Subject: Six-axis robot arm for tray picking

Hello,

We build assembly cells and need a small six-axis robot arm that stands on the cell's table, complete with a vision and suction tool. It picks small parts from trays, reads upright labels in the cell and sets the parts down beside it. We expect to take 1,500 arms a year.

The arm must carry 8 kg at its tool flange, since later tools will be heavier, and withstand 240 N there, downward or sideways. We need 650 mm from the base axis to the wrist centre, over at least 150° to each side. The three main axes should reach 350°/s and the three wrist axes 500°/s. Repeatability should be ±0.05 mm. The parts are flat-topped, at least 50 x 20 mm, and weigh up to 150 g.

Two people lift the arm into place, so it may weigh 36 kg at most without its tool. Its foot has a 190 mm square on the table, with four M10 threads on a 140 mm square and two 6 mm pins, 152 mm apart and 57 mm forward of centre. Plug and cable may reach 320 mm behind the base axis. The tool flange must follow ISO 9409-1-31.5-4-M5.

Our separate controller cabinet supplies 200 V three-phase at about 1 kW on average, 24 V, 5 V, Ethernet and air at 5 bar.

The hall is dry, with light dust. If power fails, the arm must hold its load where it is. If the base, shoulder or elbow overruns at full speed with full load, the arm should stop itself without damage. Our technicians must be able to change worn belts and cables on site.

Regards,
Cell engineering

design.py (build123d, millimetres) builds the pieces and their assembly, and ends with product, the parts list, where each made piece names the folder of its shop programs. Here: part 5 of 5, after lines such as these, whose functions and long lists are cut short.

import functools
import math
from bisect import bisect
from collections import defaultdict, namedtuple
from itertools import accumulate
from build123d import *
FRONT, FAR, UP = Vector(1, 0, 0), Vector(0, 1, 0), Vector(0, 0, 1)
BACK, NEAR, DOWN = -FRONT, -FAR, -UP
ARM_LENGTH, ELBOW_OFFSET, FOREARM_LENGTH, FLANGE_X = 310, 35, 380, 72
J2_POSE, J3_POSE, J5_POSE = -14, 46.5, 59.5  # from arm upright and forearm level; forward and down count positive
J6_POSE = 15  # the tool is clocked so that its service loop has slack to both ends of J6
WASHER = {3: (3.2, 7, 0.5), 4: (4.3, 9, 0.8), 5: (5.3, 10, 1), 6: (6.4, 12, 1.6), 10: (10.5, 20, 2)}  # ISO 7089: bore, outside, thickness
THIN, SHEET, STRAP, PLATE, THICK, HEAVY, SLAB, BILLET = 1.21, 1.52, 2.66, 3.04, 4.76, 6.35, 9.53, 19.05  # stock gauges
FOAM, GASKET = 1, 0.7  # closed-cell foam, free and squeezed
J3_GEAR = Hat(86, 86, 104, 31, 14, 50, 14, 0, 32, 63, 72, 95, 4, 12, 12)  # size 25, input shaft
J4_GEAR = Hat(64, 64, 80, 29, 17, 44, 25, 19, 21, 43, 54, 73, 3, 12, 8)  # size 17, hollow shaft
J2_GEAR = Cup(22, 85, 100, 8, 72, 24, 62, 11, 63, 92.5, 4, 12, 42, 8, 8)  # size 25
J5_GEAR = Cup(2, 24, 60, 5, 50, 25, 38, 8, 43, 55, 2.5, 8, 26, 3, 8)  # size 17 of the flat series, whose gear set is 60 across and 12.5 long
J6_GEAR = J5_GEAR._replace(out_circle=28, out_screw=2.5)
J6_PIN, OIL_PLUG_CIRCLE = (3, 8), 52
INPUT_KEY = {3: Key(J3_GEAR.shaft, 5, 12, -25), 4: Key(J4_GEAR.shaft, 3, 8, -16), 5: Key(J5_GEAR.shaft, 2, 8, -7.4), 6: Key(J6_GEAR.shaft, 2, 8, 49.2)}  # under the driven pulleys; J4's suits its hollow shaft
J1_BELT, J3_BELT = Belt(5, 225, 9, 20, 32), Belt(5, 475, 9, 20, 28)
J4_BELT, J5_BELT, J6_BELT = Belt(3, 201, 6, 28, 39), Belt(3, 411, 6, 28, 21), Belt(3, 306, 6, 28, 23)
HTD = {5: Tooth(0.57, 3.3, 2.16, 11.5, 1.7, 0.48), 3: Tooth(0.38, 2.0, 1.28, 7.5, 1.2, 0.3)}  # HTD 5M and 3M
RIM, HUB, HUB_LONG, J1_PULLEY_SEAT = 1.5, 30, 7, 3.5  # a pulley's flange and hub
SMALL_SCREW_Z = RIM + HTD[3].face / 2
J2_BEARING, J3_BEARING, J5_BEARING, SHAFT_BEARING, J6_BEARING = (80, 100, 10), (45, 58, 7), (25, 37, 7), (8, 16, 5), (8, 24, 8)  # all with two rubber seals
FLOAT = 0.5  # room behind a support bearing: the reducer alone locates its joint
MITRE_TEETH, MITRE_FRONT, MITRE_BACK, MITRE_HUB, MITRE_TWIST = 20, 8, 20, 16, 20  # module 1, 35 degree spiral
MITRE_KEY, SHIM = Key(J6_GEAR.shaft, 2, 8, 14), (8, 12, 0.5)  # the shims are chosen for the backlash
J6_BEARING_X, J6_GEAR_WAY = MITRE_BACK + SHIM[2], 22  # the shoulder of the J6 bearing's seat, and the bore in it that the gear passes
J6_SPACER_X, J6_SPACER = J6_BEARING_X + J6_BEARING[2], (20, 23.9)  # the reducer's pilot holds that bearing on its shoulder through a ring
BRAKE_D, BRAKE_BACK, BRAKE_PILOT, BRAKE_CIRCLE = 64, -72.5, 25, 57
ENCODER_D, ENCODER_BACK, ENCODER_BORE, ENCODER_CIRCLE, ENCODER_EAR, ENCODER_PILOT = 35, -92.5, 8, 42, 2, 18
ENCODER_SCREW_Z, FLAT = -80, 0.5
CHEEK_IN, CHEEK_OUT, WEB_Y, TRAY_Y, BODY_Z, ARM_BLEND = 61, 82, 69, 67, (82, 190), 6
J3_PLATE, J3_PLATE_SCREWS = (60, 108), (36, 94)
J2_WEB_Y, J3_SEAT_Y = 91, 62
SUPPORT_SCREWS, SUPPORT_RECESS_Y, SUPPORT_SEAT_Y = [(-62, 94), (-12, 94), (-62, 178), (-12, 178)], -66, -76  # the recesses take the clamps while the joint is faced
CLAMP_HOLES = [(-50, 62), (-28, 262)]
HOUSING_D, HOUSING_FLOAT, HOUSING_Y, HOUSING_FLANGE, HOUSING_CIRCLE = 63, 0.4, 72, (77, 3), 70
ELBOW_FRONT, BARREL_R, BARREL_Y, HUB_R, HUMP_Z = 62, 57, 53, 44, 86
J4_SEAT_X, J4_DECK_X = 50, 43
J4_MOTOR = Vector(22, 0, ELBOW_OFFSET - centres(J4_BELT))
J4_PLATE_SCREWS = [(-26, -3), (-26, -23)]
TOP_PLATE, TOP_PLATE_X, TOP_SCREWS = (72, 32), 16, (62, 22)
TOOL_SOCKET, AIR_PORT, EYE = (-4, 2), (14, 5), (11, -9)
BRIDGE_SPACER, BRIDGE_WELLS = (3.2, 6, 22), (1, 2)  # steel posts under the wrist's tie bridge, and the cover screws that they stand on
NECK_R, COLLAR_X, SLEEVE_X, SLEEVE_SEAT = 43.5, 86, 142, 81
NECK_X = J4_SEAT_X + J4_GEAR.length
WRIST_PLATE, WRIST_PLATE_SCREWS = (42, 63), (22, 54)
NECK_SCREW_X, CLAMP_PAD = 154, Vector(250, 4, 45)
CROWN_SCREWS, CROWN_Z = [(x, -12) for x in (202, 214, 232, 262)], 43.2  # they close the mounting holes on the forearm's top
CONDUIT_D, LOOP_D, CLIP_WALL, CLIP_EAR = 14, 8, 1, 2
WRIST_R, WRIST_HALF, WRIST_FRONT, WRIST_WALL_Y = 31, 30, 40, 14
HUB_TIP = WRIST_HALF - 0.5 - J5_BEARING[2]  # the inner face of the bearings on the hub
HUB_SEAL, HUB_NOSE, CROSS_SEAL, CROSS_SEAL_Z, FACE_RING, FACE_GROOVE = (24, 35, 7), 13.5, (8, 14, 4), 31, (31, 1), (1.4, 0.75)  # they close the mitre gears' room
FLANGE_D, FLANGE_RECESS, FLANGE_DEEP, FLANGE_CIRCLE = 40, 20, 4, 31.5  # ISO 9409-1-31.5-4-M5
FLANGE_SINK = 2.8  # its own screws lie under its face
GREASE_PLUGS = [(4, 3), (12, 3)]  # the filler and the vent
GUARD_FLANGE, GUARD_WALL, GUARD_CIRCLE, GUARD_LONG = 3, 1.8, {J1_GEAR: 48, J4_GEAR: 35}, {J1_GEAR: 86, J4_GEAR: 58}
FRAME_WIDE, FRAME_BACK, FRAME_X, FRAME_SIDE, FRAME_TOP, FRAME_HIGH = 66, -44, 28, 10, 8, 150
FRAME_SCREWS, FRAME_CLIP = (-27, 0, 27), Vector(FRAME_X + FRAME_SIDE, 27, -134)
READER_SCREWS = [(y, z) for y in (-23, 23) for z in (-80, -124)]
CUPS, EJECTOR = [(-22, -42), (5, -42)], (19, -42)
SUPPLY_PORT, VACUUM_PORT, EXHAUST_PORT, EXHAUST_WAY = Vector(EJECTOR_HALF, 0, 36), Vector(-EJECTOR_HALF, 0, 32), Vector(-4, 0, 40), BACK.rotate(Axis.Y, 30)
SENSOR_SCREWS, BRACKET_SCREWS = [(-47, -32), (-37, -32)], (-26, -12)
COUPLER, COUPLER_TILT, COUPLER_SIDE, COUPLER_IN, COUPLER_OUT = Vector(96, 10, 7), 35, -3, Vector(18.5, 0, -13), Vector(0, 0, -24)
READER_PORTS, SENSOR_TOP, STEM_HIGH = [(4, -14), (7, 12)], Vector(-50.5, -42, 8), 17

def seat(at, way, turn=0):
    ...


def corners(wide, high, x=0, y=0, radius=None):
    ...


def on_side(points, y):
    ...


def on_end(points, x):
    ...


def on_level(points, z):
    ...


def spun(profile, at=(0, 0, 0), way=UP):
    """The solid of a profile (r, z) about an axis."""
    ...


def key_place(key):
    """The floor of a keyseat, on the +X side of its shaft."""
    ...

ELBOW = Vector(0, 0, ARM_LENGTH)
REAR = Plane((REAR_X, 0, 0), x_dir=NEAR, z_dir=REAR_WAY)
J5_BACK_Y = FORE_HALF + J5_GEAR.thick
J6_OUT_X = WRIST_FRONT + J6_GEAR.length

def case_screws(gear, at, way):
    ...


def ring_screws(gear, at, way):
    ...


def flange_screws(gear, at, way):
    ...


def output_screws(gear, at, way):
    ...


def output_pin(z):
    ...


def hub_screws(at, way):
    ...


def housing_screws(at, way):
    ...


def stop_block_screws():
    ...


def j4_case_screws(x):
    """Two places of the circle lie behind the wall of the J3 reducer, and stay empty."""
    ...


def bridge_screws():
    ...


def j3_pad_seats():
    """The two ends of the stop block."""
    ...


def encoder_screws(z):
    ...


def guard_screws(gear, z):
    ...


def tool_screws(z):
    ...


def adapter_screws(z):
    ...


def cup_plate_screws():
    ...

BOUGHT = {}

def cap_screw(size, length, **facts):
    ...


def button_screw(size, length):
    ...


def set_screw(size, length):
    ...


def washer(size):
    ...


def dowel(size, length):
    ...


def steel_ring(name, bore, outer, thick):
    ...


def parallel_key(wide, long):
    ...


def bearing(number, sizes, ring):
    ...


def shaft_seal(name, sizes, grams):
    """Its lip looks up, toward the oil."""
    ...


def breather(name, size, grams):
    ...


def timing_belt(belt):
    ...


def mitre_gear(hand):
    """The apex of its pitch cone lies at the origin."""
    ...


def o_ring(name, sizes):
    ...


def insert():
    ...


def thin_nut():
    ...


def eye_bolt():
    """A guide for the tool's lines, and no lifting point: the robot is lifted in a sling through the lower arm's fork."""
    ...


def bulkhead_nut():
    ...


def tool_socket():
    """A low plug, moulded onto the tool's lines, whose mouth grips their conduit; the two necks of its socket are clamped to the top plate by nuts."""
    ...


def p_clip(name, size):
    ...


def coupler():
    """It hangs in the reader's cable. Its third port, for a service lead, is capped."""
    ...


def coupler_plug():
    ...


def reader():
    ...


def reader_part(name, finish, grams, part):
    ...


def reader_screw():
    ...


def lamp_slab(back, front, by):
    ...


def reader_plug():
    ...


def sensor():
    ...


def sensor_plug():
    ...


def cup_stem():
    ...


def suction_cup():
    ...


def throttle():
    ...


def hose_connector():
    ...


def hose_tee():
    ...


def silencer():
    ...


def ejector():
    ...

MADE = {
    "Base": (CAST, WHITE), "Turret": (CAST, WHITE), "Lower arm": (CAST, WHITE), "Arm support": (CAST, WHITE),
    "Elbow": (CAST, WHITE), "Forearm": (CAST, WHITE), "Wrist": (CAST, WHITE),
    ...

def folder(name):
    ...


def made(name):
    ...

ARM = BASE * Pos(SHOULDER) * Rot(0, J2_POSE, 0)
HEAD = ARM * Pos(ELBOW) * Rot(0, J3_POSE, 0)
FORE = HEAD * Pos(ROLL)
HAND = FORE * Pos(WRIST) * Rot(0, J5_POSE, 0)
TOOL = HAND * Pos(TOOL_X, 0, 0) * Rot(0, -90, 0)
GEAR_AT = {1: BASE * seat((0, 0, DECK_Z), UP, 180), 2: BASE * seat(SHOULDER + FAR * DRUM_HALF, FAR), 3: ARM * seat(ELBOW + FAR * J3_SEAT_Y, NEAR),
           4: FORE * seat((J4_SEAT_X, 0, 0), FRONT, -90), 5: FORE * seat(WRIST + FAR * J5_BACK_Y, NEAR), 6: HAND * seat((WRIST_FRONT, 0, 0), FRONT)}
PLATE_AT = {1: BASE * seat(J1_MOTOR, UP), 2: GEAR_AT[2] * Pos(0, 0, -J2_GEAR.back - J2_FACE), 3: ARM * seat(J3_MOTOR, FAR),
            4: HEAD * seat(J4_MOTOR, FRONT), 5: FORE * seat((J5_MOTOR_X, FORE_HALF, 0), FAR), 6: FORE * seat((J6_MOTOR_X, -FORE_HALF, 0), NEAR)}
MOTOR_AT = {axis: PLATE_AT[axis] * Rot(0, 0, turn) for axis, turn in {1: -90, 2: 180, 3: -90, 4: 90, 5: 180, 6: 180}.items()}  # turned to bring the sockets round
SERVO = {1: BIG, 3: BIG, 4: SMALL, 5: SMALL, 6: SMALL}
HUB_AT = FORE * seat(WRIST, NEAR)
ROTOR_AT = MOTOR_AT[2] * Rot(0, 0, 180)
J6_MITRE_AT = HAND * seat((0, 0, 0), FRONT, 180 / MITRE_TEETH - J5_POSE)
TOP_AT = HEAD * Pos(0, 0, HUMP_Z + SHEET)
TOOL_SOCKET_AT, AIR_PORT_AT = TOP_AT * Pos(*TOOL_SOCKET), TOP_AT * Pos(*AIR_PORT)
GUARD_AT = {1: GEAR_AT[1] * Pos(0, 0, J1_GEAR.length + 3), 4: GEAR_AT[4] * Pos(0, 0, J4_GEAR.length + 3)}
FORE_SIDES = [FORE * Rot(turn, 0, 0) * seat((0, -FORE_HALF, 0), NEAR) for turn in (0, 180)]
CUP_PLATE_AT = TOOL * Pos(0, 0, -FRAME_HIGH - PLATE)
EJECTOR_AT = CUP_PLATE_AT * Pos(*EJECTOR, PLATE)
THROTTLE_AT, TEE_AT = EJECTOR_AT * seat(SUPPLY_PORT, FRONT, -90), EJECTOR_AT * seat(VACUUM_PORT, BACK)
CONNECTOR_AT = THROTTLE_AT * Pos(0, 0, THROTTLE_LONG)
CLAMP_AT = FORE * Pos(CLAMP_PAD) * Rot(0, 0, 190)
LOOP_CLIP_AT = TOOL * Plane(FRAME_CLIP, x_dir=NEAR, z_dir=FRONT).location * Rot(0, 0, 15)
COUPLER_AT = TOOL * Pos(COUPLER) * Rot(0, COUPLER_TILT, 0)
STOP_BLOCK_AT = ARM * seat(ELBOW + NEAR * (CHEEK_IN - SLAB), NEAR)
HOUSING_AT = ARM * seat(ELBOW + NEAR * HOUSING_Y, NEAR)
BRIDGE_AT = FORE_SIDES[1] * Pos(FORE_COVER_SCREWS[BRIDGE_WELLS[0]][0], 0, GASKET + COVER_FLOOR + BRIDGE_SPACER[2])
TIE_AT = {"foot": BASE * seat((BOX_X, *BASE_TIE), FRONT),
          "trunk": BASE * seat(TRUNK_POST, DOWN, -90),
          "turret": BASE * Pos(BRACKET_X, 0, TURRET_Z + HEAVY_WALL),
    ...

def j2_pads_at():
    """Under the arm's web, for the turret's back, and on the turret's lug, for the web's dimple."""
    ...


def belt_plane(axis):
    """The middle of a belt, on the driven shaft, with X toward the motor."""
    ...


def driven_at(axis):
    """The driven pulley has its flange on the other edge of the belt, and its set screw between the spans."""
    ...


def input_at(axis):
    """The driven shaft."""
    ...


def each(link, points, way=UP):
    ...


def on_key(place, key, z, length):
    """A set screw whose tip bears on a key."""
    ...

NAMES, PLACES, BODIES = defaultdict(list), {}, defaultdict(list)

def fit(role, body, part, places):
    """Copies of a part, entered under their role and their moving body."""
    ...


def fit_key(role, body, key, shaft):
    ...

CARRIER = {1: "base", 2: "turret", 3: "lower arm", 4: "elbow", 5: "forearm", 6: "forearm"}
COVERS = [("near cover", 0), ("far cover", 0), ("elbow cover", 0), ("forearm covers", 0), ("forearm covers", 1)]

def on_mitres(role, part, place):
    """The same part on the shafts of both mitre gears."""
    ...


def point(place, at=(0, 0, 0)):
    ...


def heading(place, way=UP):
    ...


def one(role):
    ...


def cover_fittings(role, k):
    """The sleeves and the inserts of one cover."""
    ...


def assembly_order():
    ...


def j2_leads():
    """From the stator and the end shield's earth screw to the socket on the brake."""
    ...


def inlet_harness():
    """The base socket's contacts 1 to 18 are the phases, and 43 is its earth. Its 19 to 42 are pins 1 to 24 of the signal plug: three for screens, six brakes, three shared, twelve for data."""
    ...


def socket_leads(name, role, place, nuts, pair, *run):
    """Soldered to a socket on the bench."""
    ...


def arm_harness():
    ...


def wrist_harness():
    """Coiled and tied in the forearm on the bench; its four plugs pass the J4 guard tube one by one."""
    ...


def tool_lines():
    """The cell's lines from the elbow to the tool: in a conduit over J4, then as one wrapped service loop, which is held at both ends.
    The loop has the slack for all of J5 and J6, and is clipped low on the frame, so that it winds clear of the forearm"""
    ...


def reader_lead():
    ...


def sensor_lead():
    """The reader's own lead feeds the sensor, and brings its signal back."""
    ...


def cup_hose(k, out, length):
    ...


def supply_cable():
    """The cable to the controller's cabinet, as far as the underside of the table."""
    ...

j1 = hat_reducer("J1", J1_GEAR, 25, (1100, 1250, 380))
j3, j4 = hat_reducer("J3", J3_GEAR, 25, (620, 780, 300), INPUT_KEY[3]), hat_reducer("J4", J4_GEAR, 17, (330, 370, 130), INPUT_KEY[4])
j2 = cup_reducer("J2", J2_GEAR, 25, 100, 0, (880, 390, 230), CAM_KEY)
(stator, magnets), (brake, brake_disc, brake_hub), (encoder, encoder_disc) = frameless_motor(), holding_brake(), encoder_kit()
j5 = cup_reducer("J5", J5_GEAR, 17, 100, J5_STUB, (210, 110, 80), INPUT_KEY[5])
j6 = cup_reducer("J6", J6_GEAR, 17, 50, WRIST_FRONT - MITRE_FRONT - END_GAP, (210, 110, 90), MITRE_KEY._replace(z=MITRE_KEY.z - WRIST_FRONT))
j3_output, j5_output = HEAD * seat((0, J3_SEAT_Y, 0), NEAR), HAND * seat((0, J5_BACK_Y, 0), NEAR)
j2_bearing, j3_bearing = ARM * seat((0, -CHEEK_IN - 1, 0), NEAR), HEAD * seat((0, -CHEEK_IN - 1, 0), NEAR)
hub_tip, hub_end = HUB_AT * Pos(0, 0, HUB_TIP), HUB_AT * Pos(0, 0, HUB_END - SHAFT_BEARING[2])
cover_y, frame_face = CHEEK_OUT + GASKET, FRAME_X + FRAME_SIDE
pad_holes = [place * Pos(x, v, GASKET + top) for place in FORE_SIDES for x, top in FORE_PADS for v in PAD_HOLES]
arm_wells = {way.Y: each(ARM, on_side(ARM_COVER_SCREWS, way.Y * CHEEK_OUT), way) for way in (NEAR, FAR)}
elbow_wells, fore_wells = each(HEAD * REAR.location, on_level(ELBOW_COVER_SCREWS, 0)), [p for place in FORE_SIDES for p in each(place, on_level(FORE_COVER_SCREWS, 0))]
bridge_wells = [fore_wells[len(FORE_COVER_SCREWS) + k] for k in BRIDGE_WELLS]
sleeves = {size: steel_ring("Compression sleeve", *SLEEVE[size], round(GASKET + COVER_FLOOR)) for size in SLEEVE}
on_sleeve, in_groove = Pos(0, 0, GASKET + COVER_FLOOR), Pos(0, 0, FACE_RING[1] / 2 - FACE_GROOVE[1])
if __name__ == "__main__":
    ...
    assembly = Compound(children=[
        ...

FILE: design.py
        *fit("J2 encoder", "J2 rotor", encoder_disc, ROTOR_AT),  # J2 encoder disc
        *fit("J2 disc screw", "J2 rotor", set_screw(3, 3), ROTOR_AT * seat((ENCODER_BORE / 2 - FLAT + 3, 0, ENCODER_SCREW_Z), FRONT)),  # Set screw M3x3
        *fit("J2 encoder screws", "turret", cap_screw(3, 6), each(MOTOR_AT[2], encoder_screws(BRAKE_BACK - ENCODER_EAR), DOWN)),  # Screw M3x6
        *fit("J2 flange screws", "turret", cap_screw(4, 16), each(GEAR_AT[2], flange_screws(J2_GEAR, (0, 0, J2_GEAR.thick), UP))),  # Screw M4x16
        *fit("lower arm", "lower arm", made("Lower arm"), ARM),  # Lower arm
        *fit("J2 output screws", "lower arm", cap_screw(8, 16), each(ARM, output_screws(J2_GEAR, (0, J2_WEB_Y, 0), FAR), FAR)),  # Screw M8x16
        *fit("arm plugs", "lower arm", set_screw(6, 8), each(ARM, on_side(CLAMP_HOLES, WEB_Y), FAR)),  # Set screw M6x8
        *fit("support", "lower arm", made("Arm support"), ARM),  # Arm support
        *fit("support screws", "lower arm", cap_screw(6, 25), each(ARM, on_side(SUPPORT_SCREWS, SUPPORT_SEAT_Y), NEAR)),  # Screw M6x25
        *fit("J2 back pad", "lower arm", made("J2 back pad"), j2_pads_at()[0]),  # J2 back pad
        *fit("J2 front pad", "turret", made("J2 front pad"), j2_pads_at()[1]),  # J2 front pad
        *fit("stop block", "lower arm", made("J3 stop block"), STOP_BLOCK_AT),  # J3 stop block
        *fit("stop block washers", "lower arm", washer(6), each(ARM * Pos(ELBOW), on_side(stop_block_screws(), -TRAY_Y), NEAR)),  # Washer M6

        *fit("stop block screws", "lower arm", cap_screw(6, 16), each(ARM * Pos(ELBOW), on_side(stop_block_screws(), -TRAY_Y - 1.6), NEAR)),  # Screw M6x16
        *fit("J3 pads", "lower arm", made("J3 stop pad"), [STOP_BLOCK_AT * place for place in j3_pad_seats()]),  # J3 stop pad
        *fit("J2 bearing", "turret", bearing(6816, J2_BEARING, "inner"), j2_bearing),  # Bearing 6816 inner ring
        *fit("J2 bearing", "lower arm", bearing(6816, J2_BEARING, "outer"), j2_bearing),  # Bearing 6816 outer ring
        *fit("tongues", "lower arm", made("Tie tongue"), [TIE_AT["arm low"], TIE_AT["arm high"]]),  # Tie tongue
        *fit("tongue screws", "lower arm", cap_screw(3, 8), [TIE_AT[k] * Pos(0, 0, STRAP) for k in ("arm low", "arm high")]),  # Screw M3x8
        *fit("near gasket", "lower arm", made("Arm gasket"), ARM * seat((0, -CHEEK_OUT, 0), NEAR)),  # Arm gasket
        *fit("far gasket", "lower arm", made("Arm gasket"), ARM * seat((0, cover_y, 0), NEAR)),  # Arm gasket
        *fit("near cover", "lower arm", made("Near arm cover"), ARM * seat((0, -cover_y, 0), NEAR)),  # Near arm cover
        *fit("far cover", "lower arm", made("Far arm cover"), ARM * seat((0, cover_y, 0), FAR, 180)),  # Far arm cover
        *fit("near cover sleeves", "lower arm", sleeves[4], arm_wells[-1]),  # Compression sleeve 4.3x6x4
        *fit("far cover sleeves", "lower arm", sleeves[4], arm_wells[1]),  # Compression sleeve 4.3x6x4
        *fit("arm cover screws", "lower arm", cap_screw(4, 10), [well * on_sleeve for wells in arm_wells.values() for well in wells]),  # Screw M4x10

        *fit("J3 motor plate", "lower arm", made("J3 motor plate"), PLATE_AT[3]),  # J3 motor plate
        *fit("J3 plate washers", "lower arm", washer(4), each(PLATE_AT[3], on_level(corners(*J3_PLATE_SCREWS), HEAVY))),  # Washer M4
        *fit("J3 plate screws", "lower arm", cap_screw(4, 14), each(PLATE_AT[3], on_level(corners(*J3_PLATE_SCREWS), HEAVY + WASHER[4][2]))),  # Screw M4x14
        *fit("J3 belt", "lower arm", timing_belt(J3_BELT), belt_plane(3).location),  # Belt 475 5M
        *fit("J3 pulley", "J3 input", made("J3 pulley"), driven_at(3)),  # J3 pulley
        *fit_key("J3 key", "J3 input", INPUT_KEY[3], input_at(3)),  # Key 5x5x12
        *fit("J3 set screw", "J3 input", set_screw(4, 10), on_key(driven_at(3), INPUT_KEY[3], RIM + HTD[5].face / 2, 10)),  # Set screw M4x10
        *fit("J3 reducer", "lower arm", j3["case"], GEAR_AT[3]),  # J3 case
        *fit("J3 reducer", "elbow", j3["flexspline"], j3_output),  # J3 flexspline
        *fit("J3 reducer", "J3 input", j3["wave generator"], input_at(3)),  # J3 wave generator
        *fit("J3 case screws", "lower arm", cap_screw(4, 16), each(ARM, case_screws(J3_GEAR, ELBOW + FAR * WEB_Y, FAR), FAR)),  # Screw M4x16
        *fit("J3 ring screws", "elbow", cap_screw(4, 25), each(j3_output, ring_screws(J3_GEAR, (0, 0, J3_GEAR.neck), UP), DOWN)),  # Screw M4x25
        *fit("J3 bearing", "elbow", bearing(6809, J3_BEARING, "inner"), j3_bearing),  # Bearing 6809 inner ring
        *fit("J3 bearing", "lower arm", bearing(6809, J3_BEARING, "outer"), j3_bearing),  # Bearing 6809 outer ring
        *fit("J3 housing", "lower arm", made("J3 bearing housing"), HOUSING_AT),  # J3 bearing housing
        *fit("J3 housing screws", "lower arm", cap_screw(3, 10), each(HOUSING_AT, housing_screws(UP * HOUSING_FLANGE[1], UP))),  # Screw M3x10
        *fit("elbow", "elbow", made("Elbow"), HEAD),  # Elbow
        *fit("elbow ties", "elbow", made("Tie angle"), [TIE_AT["elbow in"], TIE_AT["elbow out"]]),  # Tie angle
        *fit("elbow tie screws", "elbow", cap_screw(3, 8), [TIE_AT[k] * Pos(0, 0, STRAP) for k in ("elbow in", "elbow out")]),  # Screw M3x8
        *fit("elbow gasket", "elbow", made("Elbow gasket"), HEAD * REAR.location),  # Elbow gasket
        *fit("elbow cover", "elbow", made("Elbow cover"), HEAD * REAR.offset(GASKET).location),  # Elbow cover
        *fit("elbow cover sleeves", "elbow", sleeves[3], elbow_wells),  # Compression sleeve 3.2x4.5x4
        *fit("elbow cover screws", "elbow", cap_screw(3, 10), [well * on_sleeve for well in elbow_wells]),  # Screw M3x10
        *fit("top plate", "elbow", made("Elbow top plate"), HEAD * Pos(0, 0, HUMP_Z)),  # Elbow top plate
        *fit("top plate screws", "elbow", button_screw(3, 6), each(TOP_AT, on_level(corners(*TOP_SCREWS, TOP_PLATE_X), 0))),  # Button screw M3x6
        *fit("tool socket", "elbow", tool_socket(), TOP_AT),  # Tool socket
        *fit("bulkhead nuts", "elbow", bulkhead_nut(), each(TOP_AT, on_level([TOOL_SOCKET, AIR_PORT], -SHEET), DOWN)),  # Bulkhead nut
        *fit("eye", "elbow", eye_bolt(), TOP_AT * Pos(*EYE) * Rot(0, 0, 25)),  # Eye bolt

        *fit("J4 motor plate", "elbow", made("J4 motor plate"), PLATE_AT[4]),  # J4 motor plate
        *fit("J4 plate washers", "elbow", washer(4), each(HEAD, on_end(J4_PLATE_SCREWS, J4_MOTOR.X), BACK)),  # Washer M4
        *fit("J4 plate screws", "elbow", cap_screw(4, 12), each(HEAD, on_end(J4_PLATE_SCREWS, J4_MOTOR.X - WASHER[4][2]), BACK)),  # Screw M4x12
        *fit("J4 belt", "elbow", timing_belt(J4_BELT), belt_plane(4).location),  # Belt 201 3M
        *fit("J4 pulley", "J4 input", made("J4 pulley"), driven_at(4)),  # J4 pulley
        *fit_key("J4 key", "J4 input", INPUT_KEY[4], input_at(4)),  # Key 3x3x8
        *fit("J4 set screw", "J4 input", set_screw(3, 3), on_key(driven_at(4), INPUT_KEY[4], SMALL_SCREW_Z, 3)),  # Set screw M3x3
        *fit("J4 reducer", "elbow", j4["case"], GEAR_AT[4]),  # J4 case
        *fit("J4 reducer", "forearm", j4["flexspline"], GEAR_AT[4]),  # J4 flexspline
        *fit("J4 reducer", "J4 input", j4["wave generator"], input_at(4)),  # J4 wave generator
        *fit("J4 case screws", "elbow", cap_screw(3, 16), each(HEAD, j4_case_screws(J4_DECK_X), BACK)),  # Screw M3x16
        *fit("J4 ring screws", "forearm", cap_screw(3, 20), each(GEAR_AT[4], ring_screws(J4_GEAR, (0, 0, J4_GEAR.neck), UP), DOWN)),  # Screw M3x20
        *fit("J4 guard", "forearm", made("J4 guard tube"), GUARD_AT[4] * seat((0, 0, GUARD_FLANGE), DOWN)),  # J4 guard tube
        *fit("forearm tie", "forearm", made("Tie angle"), TIE_AT["forearm"]),  # Tie angle
        *fit("forearm tie screw", "forearm", button_screw(3, 8), TIE_AT["forearm"] * Pos(0, 0, STRAP)),  # Button screw M3x8
        *fit("J4 guard screws", "forearm", cap_screw(3, 8), each(GUARD_AT[4], guard_screws(J4_GEAR, GUARD_FLANGE))),  # Screw M3x8
        *fit("forearm", "forearm", made("Forearm"), FORE),  # Forearm
        *fit("sleeve", "forearm", made("Neck sleeve"), FORE * seat((COLLAR_X, 0, 0), FRONT)),  # Neck sleeve
        *fit("collar", "forearm", made("Neck collar"), FORE * seat((ELBOW_FRONT + 1, 0, 0), FRONT)),  # Neck collar
        *fit("neck screws", "forearm", button_screw(3, 6), each(FORE, on_level([((NECK_X + COLLAR_X) / 2, 0), (NECK_SCREW_X, 0)], NECK_R) + on_level(CROWN_SCREWS, CROWN_Z))),  # Button screw M3x6
        *fit("forearm gaskets", "forearm", made("Forearm gasket"), FORE_SIDES),  # Forearm gasket
        *fit("forearm covers", "forearm", made("Forearm cover"), [place * Pos(0, 0, GASKET) for place in FORE_SIDES]),  # Forearm cover
        *fit("forearm covers sleeves", "forearm", sleeves[3], fore_wells),  # Compression sleeve 3.2x4.5x4
        *fit("forearm cover screws", "forearm", cap_screw(3, 10), [well * on_sleeve for well in fore_wells if well not in bridge_wells]),  # Screw M3x10
        *fit("forearm covers inserts", "forearm", insert(), pad_holes),  # Insert
        *fit("insert plugs", "forearm", set_screw(3, 4), pad_holes),  # Set screw M3x4
        *fit("clamp", "forearm", p_clip("Conduit clamp", CONDUIT_D), CLAMP_AT),  # Conduit clamp
        *fit("bridge posts", "forearm", steel_ring("Spacer", *BRIDGE_SPACER), [well * on_sleeve for well in bridge_wells]),  # Spacer 3.2x6x22
        *fit("wrist tie", "forearm", made("Tie bridge"), BRIDGE_AT),  # Tie bridge
        *fit("bridge screws", "forearm", cap_screw(3, 35), each(BRIDGE_AT, on_level(bridge_screws(), STRAP))),  # Screw M3x35
        *fit("clamp screws", "forearm", cap_screw(3, 6), CLAMP_AT * Pos(0, 0, CLIP_EAR)),  # Screw M3x6

        *fit("J5 motor plate", "forearm", made("Wrist motor plate"), PLATE_AT[5]),  # Wrist motor plate
        *fit("J6 motor plate", "forearm", made("Wrist motor plate"), PLATE_AT[6]),  # Wrist motor plate
        *[copy for n in (5, 6) for copy in fit(f"J{n} plate washers", "forearm", washer(3), each(PLATE_AT[n], on_level(corners(*WRIST_PLATE_SCREWS), THICK)))],  # Washer M3
        *[copy for n in (5, 6) for copy in fit(f"J{n} plate screws", "forearm", cap_screw(3, 10), each(PLATE_AT[n], on_level(corners(*WRIST_PLATE_SCREWS), THICK + WASHER[3][2])))],  # Screw M3x10
        *fit("J5 belt", "forearm", timing_belt(J5_BELT), belt_plane(5).location),  # Belt 411 3M
        *fit("J5 pulley", "J5 input", made("Wrist pulley"), driven_at(5)),  # Wrist pulley
        *fit_key("J5 key", "J5 input", INPUT_KEY[5], input_at(5)),  # Key 2x2x8
        *fit("J5 set screw", "J5 input", set_screw(3, 3), on_key(driven_at(5), INPUT_KEY[5], SMALL_SCREW_Z, 3)),  # Set screw M3x3
        *fit("J5 reducer", "forearm", j5["case"], GEAR_AT[5]),  # J5 case
        *fit("J5 reducer", "wrist", j5["flexspline"], j5_output),  # J5 flexspline
        *fit("J5 reducer", "J5 input", j5["wave generator"], input_at(5)),  # J5 wave generator
        *fit("J5 flange screws", "forearm", cap_screw(2.5, 10), each(GEAR_AT[5], flange_screws(J5_GEAR, (0, 0, 0), UP), DOWN)),  # Screw M2.5x10
        *fit("wrist", "wrist", made("Wrist"), HAND),  # Wrist
        *fit("J5 output screws", "wrist", cap_screw(3, 10), each(HAND, output_screws(J5_GEAR, (0, WRIST_WALL_Y, 0), NEAR), NEAR)),  # Screw M3x10
        *fit("wrist hub", "forearm", made("Wrist hub"), HUB_AT),  # Wrist hub
        *fit("hub screws", "forearm", cap_screw(3, 10), each(HUB_AT, hub_screws((0, 0, J5_BACK_Y), UP))),  # Screw M3x10
        *fit("J5 bearing", "forearm", bearing(6805, J5_BEARING, "inner"), hub_tip),  # Bearing 6805 inner ring
        *fit("J5 bearing", "wrist", bearing(6805, J5_BEARING, "outer"), hub_tip),  # Bearing 6805 outer ring

        *fit("J6 belt", "forearm", timing_belt(J6_BELT), belt_plane(6).location),  # Belt 306 3M
        *fit("J6 pulley", "cross shaft", made("J6 pulley"), driven_at(6)),  # J6 pulley
        *fit_key("J6 key", "cross shaft", INPUT_KEY[6], input_at(6)),  # Key 2x2x8
        *fit("J6 set screw", "cross shaft", set_screw(3, 4), on_key(driven_at(6), INPUT_KEY[6], SMALL_SCREW_Z, 4)),  # Set screw M3x4
        *fit("cross shaft", "cross shaft", made("Cross shaft"), input_at(6)),  # Cross shaft
        *fit("inner shaft bearing", "cross shaft", bearing(688, SHAFT_BEARING, "inner"), hub_tip),  # Bearing 688 inner ring
        *fit("inner shaft bearing", "forearm", bearing(688, SHAFT_BEARING, "outer"), hub_tip),  # Bearing 688 outer ring
        *fit("outer shaft bearing", "cross shaft", bearing(688, SHAFT_BEARING, "inner"), hub_end),  # Bearing 688 inner ring
        *fit("outer shaft bearing", "forearm", bearing(688, SHAFT_BEARING, "outer"), hub_end),  # Bearing 688 outer ring
        *fit("cross gear", "cross shaft", mitre_gear("left"), input_at(6)),  # Mitre gear left
        *fit("J6 gear", "J6 input", mitre_gear("right"), J6_MITRE_AT),  # Mitre gear right
        *on_mitres("key", parallel_key(MITRE_KEY.wide, MITRE_KEY.long), key_place(MITRE_KEY)),  # Key 2x2x8
        *on_mitres("shim", steel_ring("Shim", *SHIM), Pos(0, 0, MITRE_BACK)),  # Shim 8x12x0.5
        *on_mitres("washer", steel_ring("End washer", 3.2, 10, 1), seat((0, 0, MITRE_FRONT), DOWN)),  # End washer 3.2x10x1
        *on_mitres("screw", button_screw(3, 8), seat((0, 0, MITRE_FRONT - 1), DOWN)),  # Button screw M3x8
        *fit("J6 bearing", "J6 input", bearing(628, J6_BEARING, "inner"), J6_MITRE_AT * Pos(0, 0, J6_BEARING_X)),  # Bearing 628 inner ring
        *fit("J6 bearing", "wrist", bearing(628, J6_BEARING, "outer"), J6_MITRE_AT * Pos(0, 0, J6_BEARING_X)),  # Bearing 628 outer ring
        *fit("J6 spacer", "wrist", made("J6 bearing spacer"), HAND * seat((J6_SPACER_X, 0, 0), FRONT)),  # J6 bearing spacer
        *fit("J6 spacer shim", "wrist", steel_ring("Shim", *J6_SPACER, SHIM[2]), GEAR_AT[6] * seat(DOWN * J6_GEAR.back, DOWN)),  # Shim 20x23.9x0.5
        *fit("grease plugs", "wrist", set_screw(4, 6), HAND * Pos(*GREASE_PLUGS[0], WRIST_R - 0.5)),  # Set screw M4x6
        *fit("grease plugs", "wrist", breather("Wrist vent", 4, 2), HAND * Pos(*GREASE_PLUGS[1], WRIST_R)),  # Wrist vent
        *fit("hub seal", "wrist", shaft_seal("Hub seal", HUB_SEAL, 6), HAND * seat(NEAR * (HUB_TIP - FLOAT), FAR)),  # Hub seal
        *fit("cross seal", "forearm", shaft_seal("Cross shaft seal", CROSS_SEAL, 1), HUB_AT * seat(UP * (CROSS_SEAL_Z + CROSS_SEAL[2]), DOWN)),  # Cross shaft seal
        *fit("J5 O-ring", "wrist", o_ring("Face O ring", FACE_RING), j5_output * Pos(0, 0, J5_GEAR.length) * in_groove),  # Face O ring
        *fit("J6 O-ring", "wrist", o_ring("Face O ring", FACE_RING), GEAR_AT[6] * seat((0, 0, 0), DOWN) * in_groove),  # Face O ring
        *fit("J6 reducer", "wrist", j6["case"], GEAR_AT[6]),  # J6 case
        *fit("J6 reducer", "flange", j6["flexspline"], GEAR_AT[6]),  # J6 flexspline
        *fit("J6 reducer", "J6 input", j6["wave generator"], J6_MITRE_AT * Pos(0, 0, WRIST_FRONT)),  # J6 wave generator
        *fit("J6 flange screws", "wrist", cap_screw(2.5, 12), each(GEAR_AT[6], flange_screws(J6_GEAR, (0, 0, J6_GEAR.thick), UP))),  # Screw M2.5x12
        *fit("tool flange", "flange", made("Tool flange"), HAND * seat((J6_OUT_X, 0, 0), FRONT)),  # Tool flange
        *fit("J6 pin", "flange", dowel(*J6_PIN), GEAR_AT[6] * Pos(output_pin(J6_GEAR.length - J6_PIN[1] / 2))),  # Dowel 3x8
        *fit("J6 output screws", "flange", cap_screw(2.5, 10), each(GEAR_AT[6], output_screws(J6_GEAR, (0, 0, FLANGE_X - WRIST_FRONT - FLANGE_SINK), UP))),  # Screw M2.5x10

        *fit("tool adapter", "flange", made("Tool adapter"), TOOL),  # Tool adapter
        *fit("adapter screws", "flange", cap_screw(3, 10), each(TOOL, adapter_screws(4))),  # Screw M3x10
        *fit("tool dowel", "flange", dowel(5, 8), TOOL * Pos(FLANGE_CIRCLE / 2, 0, 0)),  # Dowel 5x8
        *fit("frame top", "flange", made("Frame top"), TOOL),  # Frame top
        *fit("tool screws", "flange", cap_screw(5, 16), each(TOOL, tool_screws(-FRAME_TOP), DOWN)),  # Screw M5x16
        *fit("frame side", "flange", made("Frame side"), TOOL),  # Frame side
        *fit("frame screws", "flange", button_screw(4, 16), each(TOOL, on_end([(y, -FRAME_TOP / 2) for y in FRAME_SCREWS], frame_face), FRONT)),  # Button screw M4x16
        *fit("loop clip", "flange", p_clip("Loop clip", LOOP_D), LOOP_CLIP_AT),  # Loop clip
        *fit("loop clip screw", "flange", button_screw(3, 8), LOOP_CLIP_AT * Pos(0, 0, CLIP_EAR)),  # Button screw M3x8
        *fit("coupler", "coupler", coupler(), COUPLER_AT),  # Coupler
        *fit("coupler", "coupler", coupler_plug(), COUPLER_AT),  # Coupler plug
        *fit("reader", "flange", reader(), TOOL),  # Reader
        *fit("reader", "flange", reader_part("hood", "black plastic", 20, lamp_slab(-37, -32, 3)), TOOL),  # Reader hood
        *fit("reader", "flange", reader_part("lamp", "#e0252a plastic", 70, lamp_slab(-47, -37, 0)), TOOL),  # Reader lamp
        *fit("reader", "flange", reader_part("diffuser", "#b9bba0 plastic", 20, lamp_slab(-50, -47, 0.5)), TOOL),  # Reader diffuser
        *fit("reader", "flange", reader_part("cap", "black plastic", 5, spun([(0, -54), (9, -54), (9, -38, 1.5), (0, -38)], (*READER_PORTS[0], 0))), TOOL),  # Reader cap
        *fit("reader", "flange", reader_screw(), [TOOL * seat((-13, -26.5, -74.5), FRONT), TOOL * seat((15, -28, -87), NEAR)]),  # Reader screw
        *fit("reader", "flange", reader_plug(), TOOL),  # Reader plug
        *fit("reader screws", "flange", button_screw(4, 16), each(TOOL, on_end(READER_SCREWS, frame_face), FRONT)),  # Button screw M4x16
        *fit("sensor bracket", "flange", made("Sensor bracket"), TOOL * seat((FRAME_BACK - SHEET, 0, 0), FRONT)),  # Sensor bracket
        *fit("bracket screws", "flange", button_screw(3, 8), each(TOOL, on_end([(y, -FRAME_TOP / 2) for y in BRACKET_SCREWS], FRAME_BACK - SHEET), BACK)),  # Button screw M3x8
        *fit("sensor", "flange", sensor(), TOOL),  # Sensor
        *fit("sensor", "flange", sensor_plug(), TOOL),  # Sensor plug
        *fit("sensor screws", "flange", button_screw(3, 8), each(TOOL, on_end(SENSOR_SCREWS, FRAME_BACK), FRONT)),  # Button screw M3x8
        *fit("cup plate", "flange", made("Cup plate"), CUP_PLATE_AT),  # Cup plate
        *fit("cup plate screws", "flange", button_screw(4, 10), each(CUP_PLATE_AT, on_level(cup_plate_screws(), 0), DOWN)),  # Button screw M4x10
        *[copy for k, at in enumerate(CUPS) for copy in fit(f"cup {k}", "flange", cup_stem(), CUP_PLATE_AT * Pos(*at))],  # Cup stem
        *[copy for k, at in enumerate(CUPS) for copy in fit(f"cup {k}", "flange", suction_cup(), CUP_PLATE_AT * Pos(*at))],  # Suction cup
        *fit("cup nuts", "flange", thin_nut(), each(CUP_PLATE_AT, on_level(CUPS, PLATE))),  # Nut M5
        *fit("ejector", "flange", ejector(), EJECTOR_AT),  # Ejector
        *fit("hose tee", "flange", hose_tee(), TEE_AT),  # Hose tee
        *fit("silencer", "flange", silencer(), EJECTOR_AT * seat(EXHAUST_PORT, EXHAUST_WAY)),  # Silencer
        *fit("throttle", "flange", throttle(), THROTTLE_AT),  # Throttle
        *fit("hose connector", "flange", hose_connector(), CONNECTOR_AT),  # Hose connector
        *fit("ejector screw", "flange", button_screw(4, 10), CUP_PLATE_AT * seat((*EJECTOR, 0), DOWN)),  # Button screw M4x10
    ])

    def hinge(name, on, moves, place, way=UP, limits=None, pose=0):
        joint = {"name": name, "type": "hinge", "on": on, "moves": moves, "at": point(place), "axis": heading(place, way)}
        return {**joint, "range": [limit - pose for limit in limits]} if limits else joint

    def geared(n, follows, ratio):
        return {"follows": follows, "drive": f"J{n}", "ratio": -ratio, "between": [f"J{n} wave generator-1", f"J{n} flexspline-1"], "unit": True}

    def belted(n, drive):
        return {"follows": f"J{n} rotor", "drive": drive, "between": [one(f"J{n} motor pulley"), one(f"J{n} pulley")], "belt": one(f"J{n} belt")}

    def pressed(role, *seats):
        return [[name, one(other), "press"] for name, other in zip(NAMES[role], seats)]

    # Rated and peak N m, degrees a second. Overall ratios are 80, 100, 70, 70, 75 and 41, on motors of 1.27, 1.9, 1.27 and 3 x 0.32 N m.
    # Rated is at most motor x ratio x 0.78; peak is the reducer's, and the amplifiers are limited to it, so a stretched and loaded arm accelerates more gently.
    # The wrist's gears allow an average of 27 and a peak of 37 N m at J5, 18 and 23 at J6, and 10,000 rpm in oil.
    RATINGS = {1: (72, 127, 455), 2: (140, 204, 385), 3: (69, 127, 520), 4: (17, 44, 550), 5: (17, 30, 550), 6: (10, 23, 1000)}
    MOTORS = {2: [one("J2 stator"), one("J2 magnets")], **{n: NAMES[f"J{n} motor"][:2] for n in SERVO}}

    product = {
        "name": "Tianji TR8 six-axis robot arm",
        "yearly": 1500,
        "pieces": {**{name: {"folder": folder(name), "material": material, "finish": finish} for name, (material, finish) in MADE.items()}, **BOUGHT},
        "bodies": BODIES,
        "joins": [  # screws have thread locker, a grade that is safe for plastics at the covers and guard tubes; the arm support, the steel plates and the oil and grease plugs have liquid sealant
            *pressed("J2 bearing", "turret"), *pressed("J3 bearing", "elbow"), *pressed("J5 bearing", "wrist hub"), *pressed("inner shaft bearing", "cross shaft"),
            [NAMES["outer shaft bearing"][1], one("wrist hub"), "press"],
            *pressed("J6 pin", "tool flange"), *pressed("tool dowel", "tool adapter"), *pressed("board posts", "connector plate", "connector plate"),
            *[[name, NAMES[role][k], "press"] for role, k in COVERS for names in cover_fittings(role, k) for name in names],  # the inserts are knurled and set with heat
            *pressed("front rotor bearing", "J2 shaft"), *pressed("rear rotor bearing", "J2 shaft"), *pressed("J2 brake hub", "J2 shaft"), *pressed("J2 seal", "J2 housing"),
            *pressed("hub seal", "wrist"), *pressed("cross seal", "wrist hub"),
            [NAMES["front rotor bearing"][1], one("J2 housing"), "glue"],
            *[[name, one(other), "glue"] for role, other in (("J2 stator", "J2 housing"), ("J2 magnets", "J2 shaft"), ("J2 back pad", "lower arm"), ("J2 front pad", "turret"), ("J3 pads", "stop block"))
              for name in NAMES[role]],
        ],
        "joints": [
            hinge("J1", "base", "turret", GEAR_AT[1], UP, (-170, 170)),
            hinge("J2", "turret", "lower arm", ARM, FAR, (-65, 145), J2_POSE),
            hinge("J3", "lower arm", "elbow", HEAD, NEAR, (-70, 190), -J3_POSE),
            hinge("J4", "elbow", "forearm", GEAR_AT[4], UP, (-190, 190)),
            hinge("J5", "forearm", "wrist", HAND, FAR, (-135, 135), J5_POSE),  # the bare flange's range; this tool meets the forearm at 112 to 128 and is worked within 105, where its coupler yields on its cables
            hinge("J6", "wrist", "flange", GEAR_AT[6], UP, (-360, 360), J6_POSE),
            *[hinge(f"J{n} rotor", CARRIER[n], f"J{n} rotor", MOTOR_AT[n]) for n in CARRIER],
            *[hinge(f"J{n} input", CARRIER[n], f"J{n} input", GEAR_AT[n], DOWN if n == 5 else UP) for n in (1, 3, 4, 5)],
            hinge("J6 input", "wrist", "J6 input", GEAR_AT[6]),
            hinge("cross shaft", "wrist", "cross shaft", hub_tip),  # its bearings sit in the forearm's hub; its turn is counted from the wrist, as the mitre pair sees it
            {**hinge("coupler", "flange", "coupler", COUPLER_AT * Pos(COUPLER_OUT), (COUPLER_IN - COUPLER_OUT).normalized(), (-10, 10)), "slack": True},  # it hangs free between its two cables, and sways on them
        ],
        "couples": [
            geared(1, "J1 input", 50), geared(2, "J2 rotor", 100), geared(3, "J3 input", 50), geared(4, "J4 input", 50), geared(5, "J5 input", 100), geared(6, "J6 input", 50),
            {"follows": "cross shaft", "drive": "J6 input", "ratio": -1, "between": [one("cross gear"), one("J6 gear")]},
            *[belted(n, f"J{n} input") for n in (1, 3, 4, 5)], belted(6, "cross shaft"),
        ],
        "drives": [{"joint": f"J{n}", "by": MOTORS[n], "rated": rated, "peak": peak, "speed": speed, "brake": True, **({"with": "J5"} if n == 6 else {})}
                   for n, (rated, peak, speed) in RATINGS.items()],
        "tools": [{"on": "Tool flange-1", "at": point(HAND, (FLANGE_X, 0, 0)), "payload_kg": 8}],
        "harnesses": [j2_leads(), inlet_harness(), socket_leads("User leads", "user socket", PLACES[one("user socket")], "inlet nuts", "lines", 58), arm_harness(), wrist_harness(),
                      socket_leads("Tool leads", "tool socket", TOOL_SOCKET_AT, "bulkhead nuts", "top", 45), tool_lines(), reader_lead(), sensor_lead(),
                      supply_cable(), cup_hose(0, UP, 28.6), cup_hose(1, FAR, 8.2)],
        "order": assembly_order(),
        "show": [
            {"move": {"J2": 44, "J3": 6, "J5": -40}, "seconds": 1.2},
            {"move": {"J2": 15, "J3": 20, "J5": 3}, "seconds": 0.8},
            {"move": {"J1": -50, "J2": 5, "J3": 35, "J4": 60, "J5": -40, "J6": 45}, "seconds": 1.2},
            {"move": {"J1": 125, "J2": 15, "J3": 20, "J4": 0, "J5": 3, "J6": -45}, "seconds": 1.6},
            {"move": {"J2": 44, "J3": 6, "J5": -40}, "seconds": 0.8},
            {"move": {"J1": 0, "J2": 0, "J3": 0, "J5": 0, "J6": 0}, "seconds": 1.4},
        ],
        "stands": False,
        "part_of": "robot cell",  # whose table takes the foot bolts
        "mounted": ["Base-1", *NAMES["foot bolts"]],
        "spec": {"grams": 33100, "volts": 200, "watts": 1000, "mates": [["Tool flange-1", "PCD 31.5"]],  # 32 kg, and 1.1 kg for the tool
                 "loads": [{"on": "Tool flange-1", "newtons": 240, "way": way} for way in ([0, 0, -1], [0, 1, 0])],  # 8 kg at 3 g
                 "flows": [{"of": "air", "bar": 0.8, "in": point(CUP_PLATE_AT, (*at, -33)), "out": point(CUP_PLATE_AT, (*at, STEM_HIGH - 1)), "bore": 1.5} for at in CUPS]},  # 0.8 bar of vacuum
    }
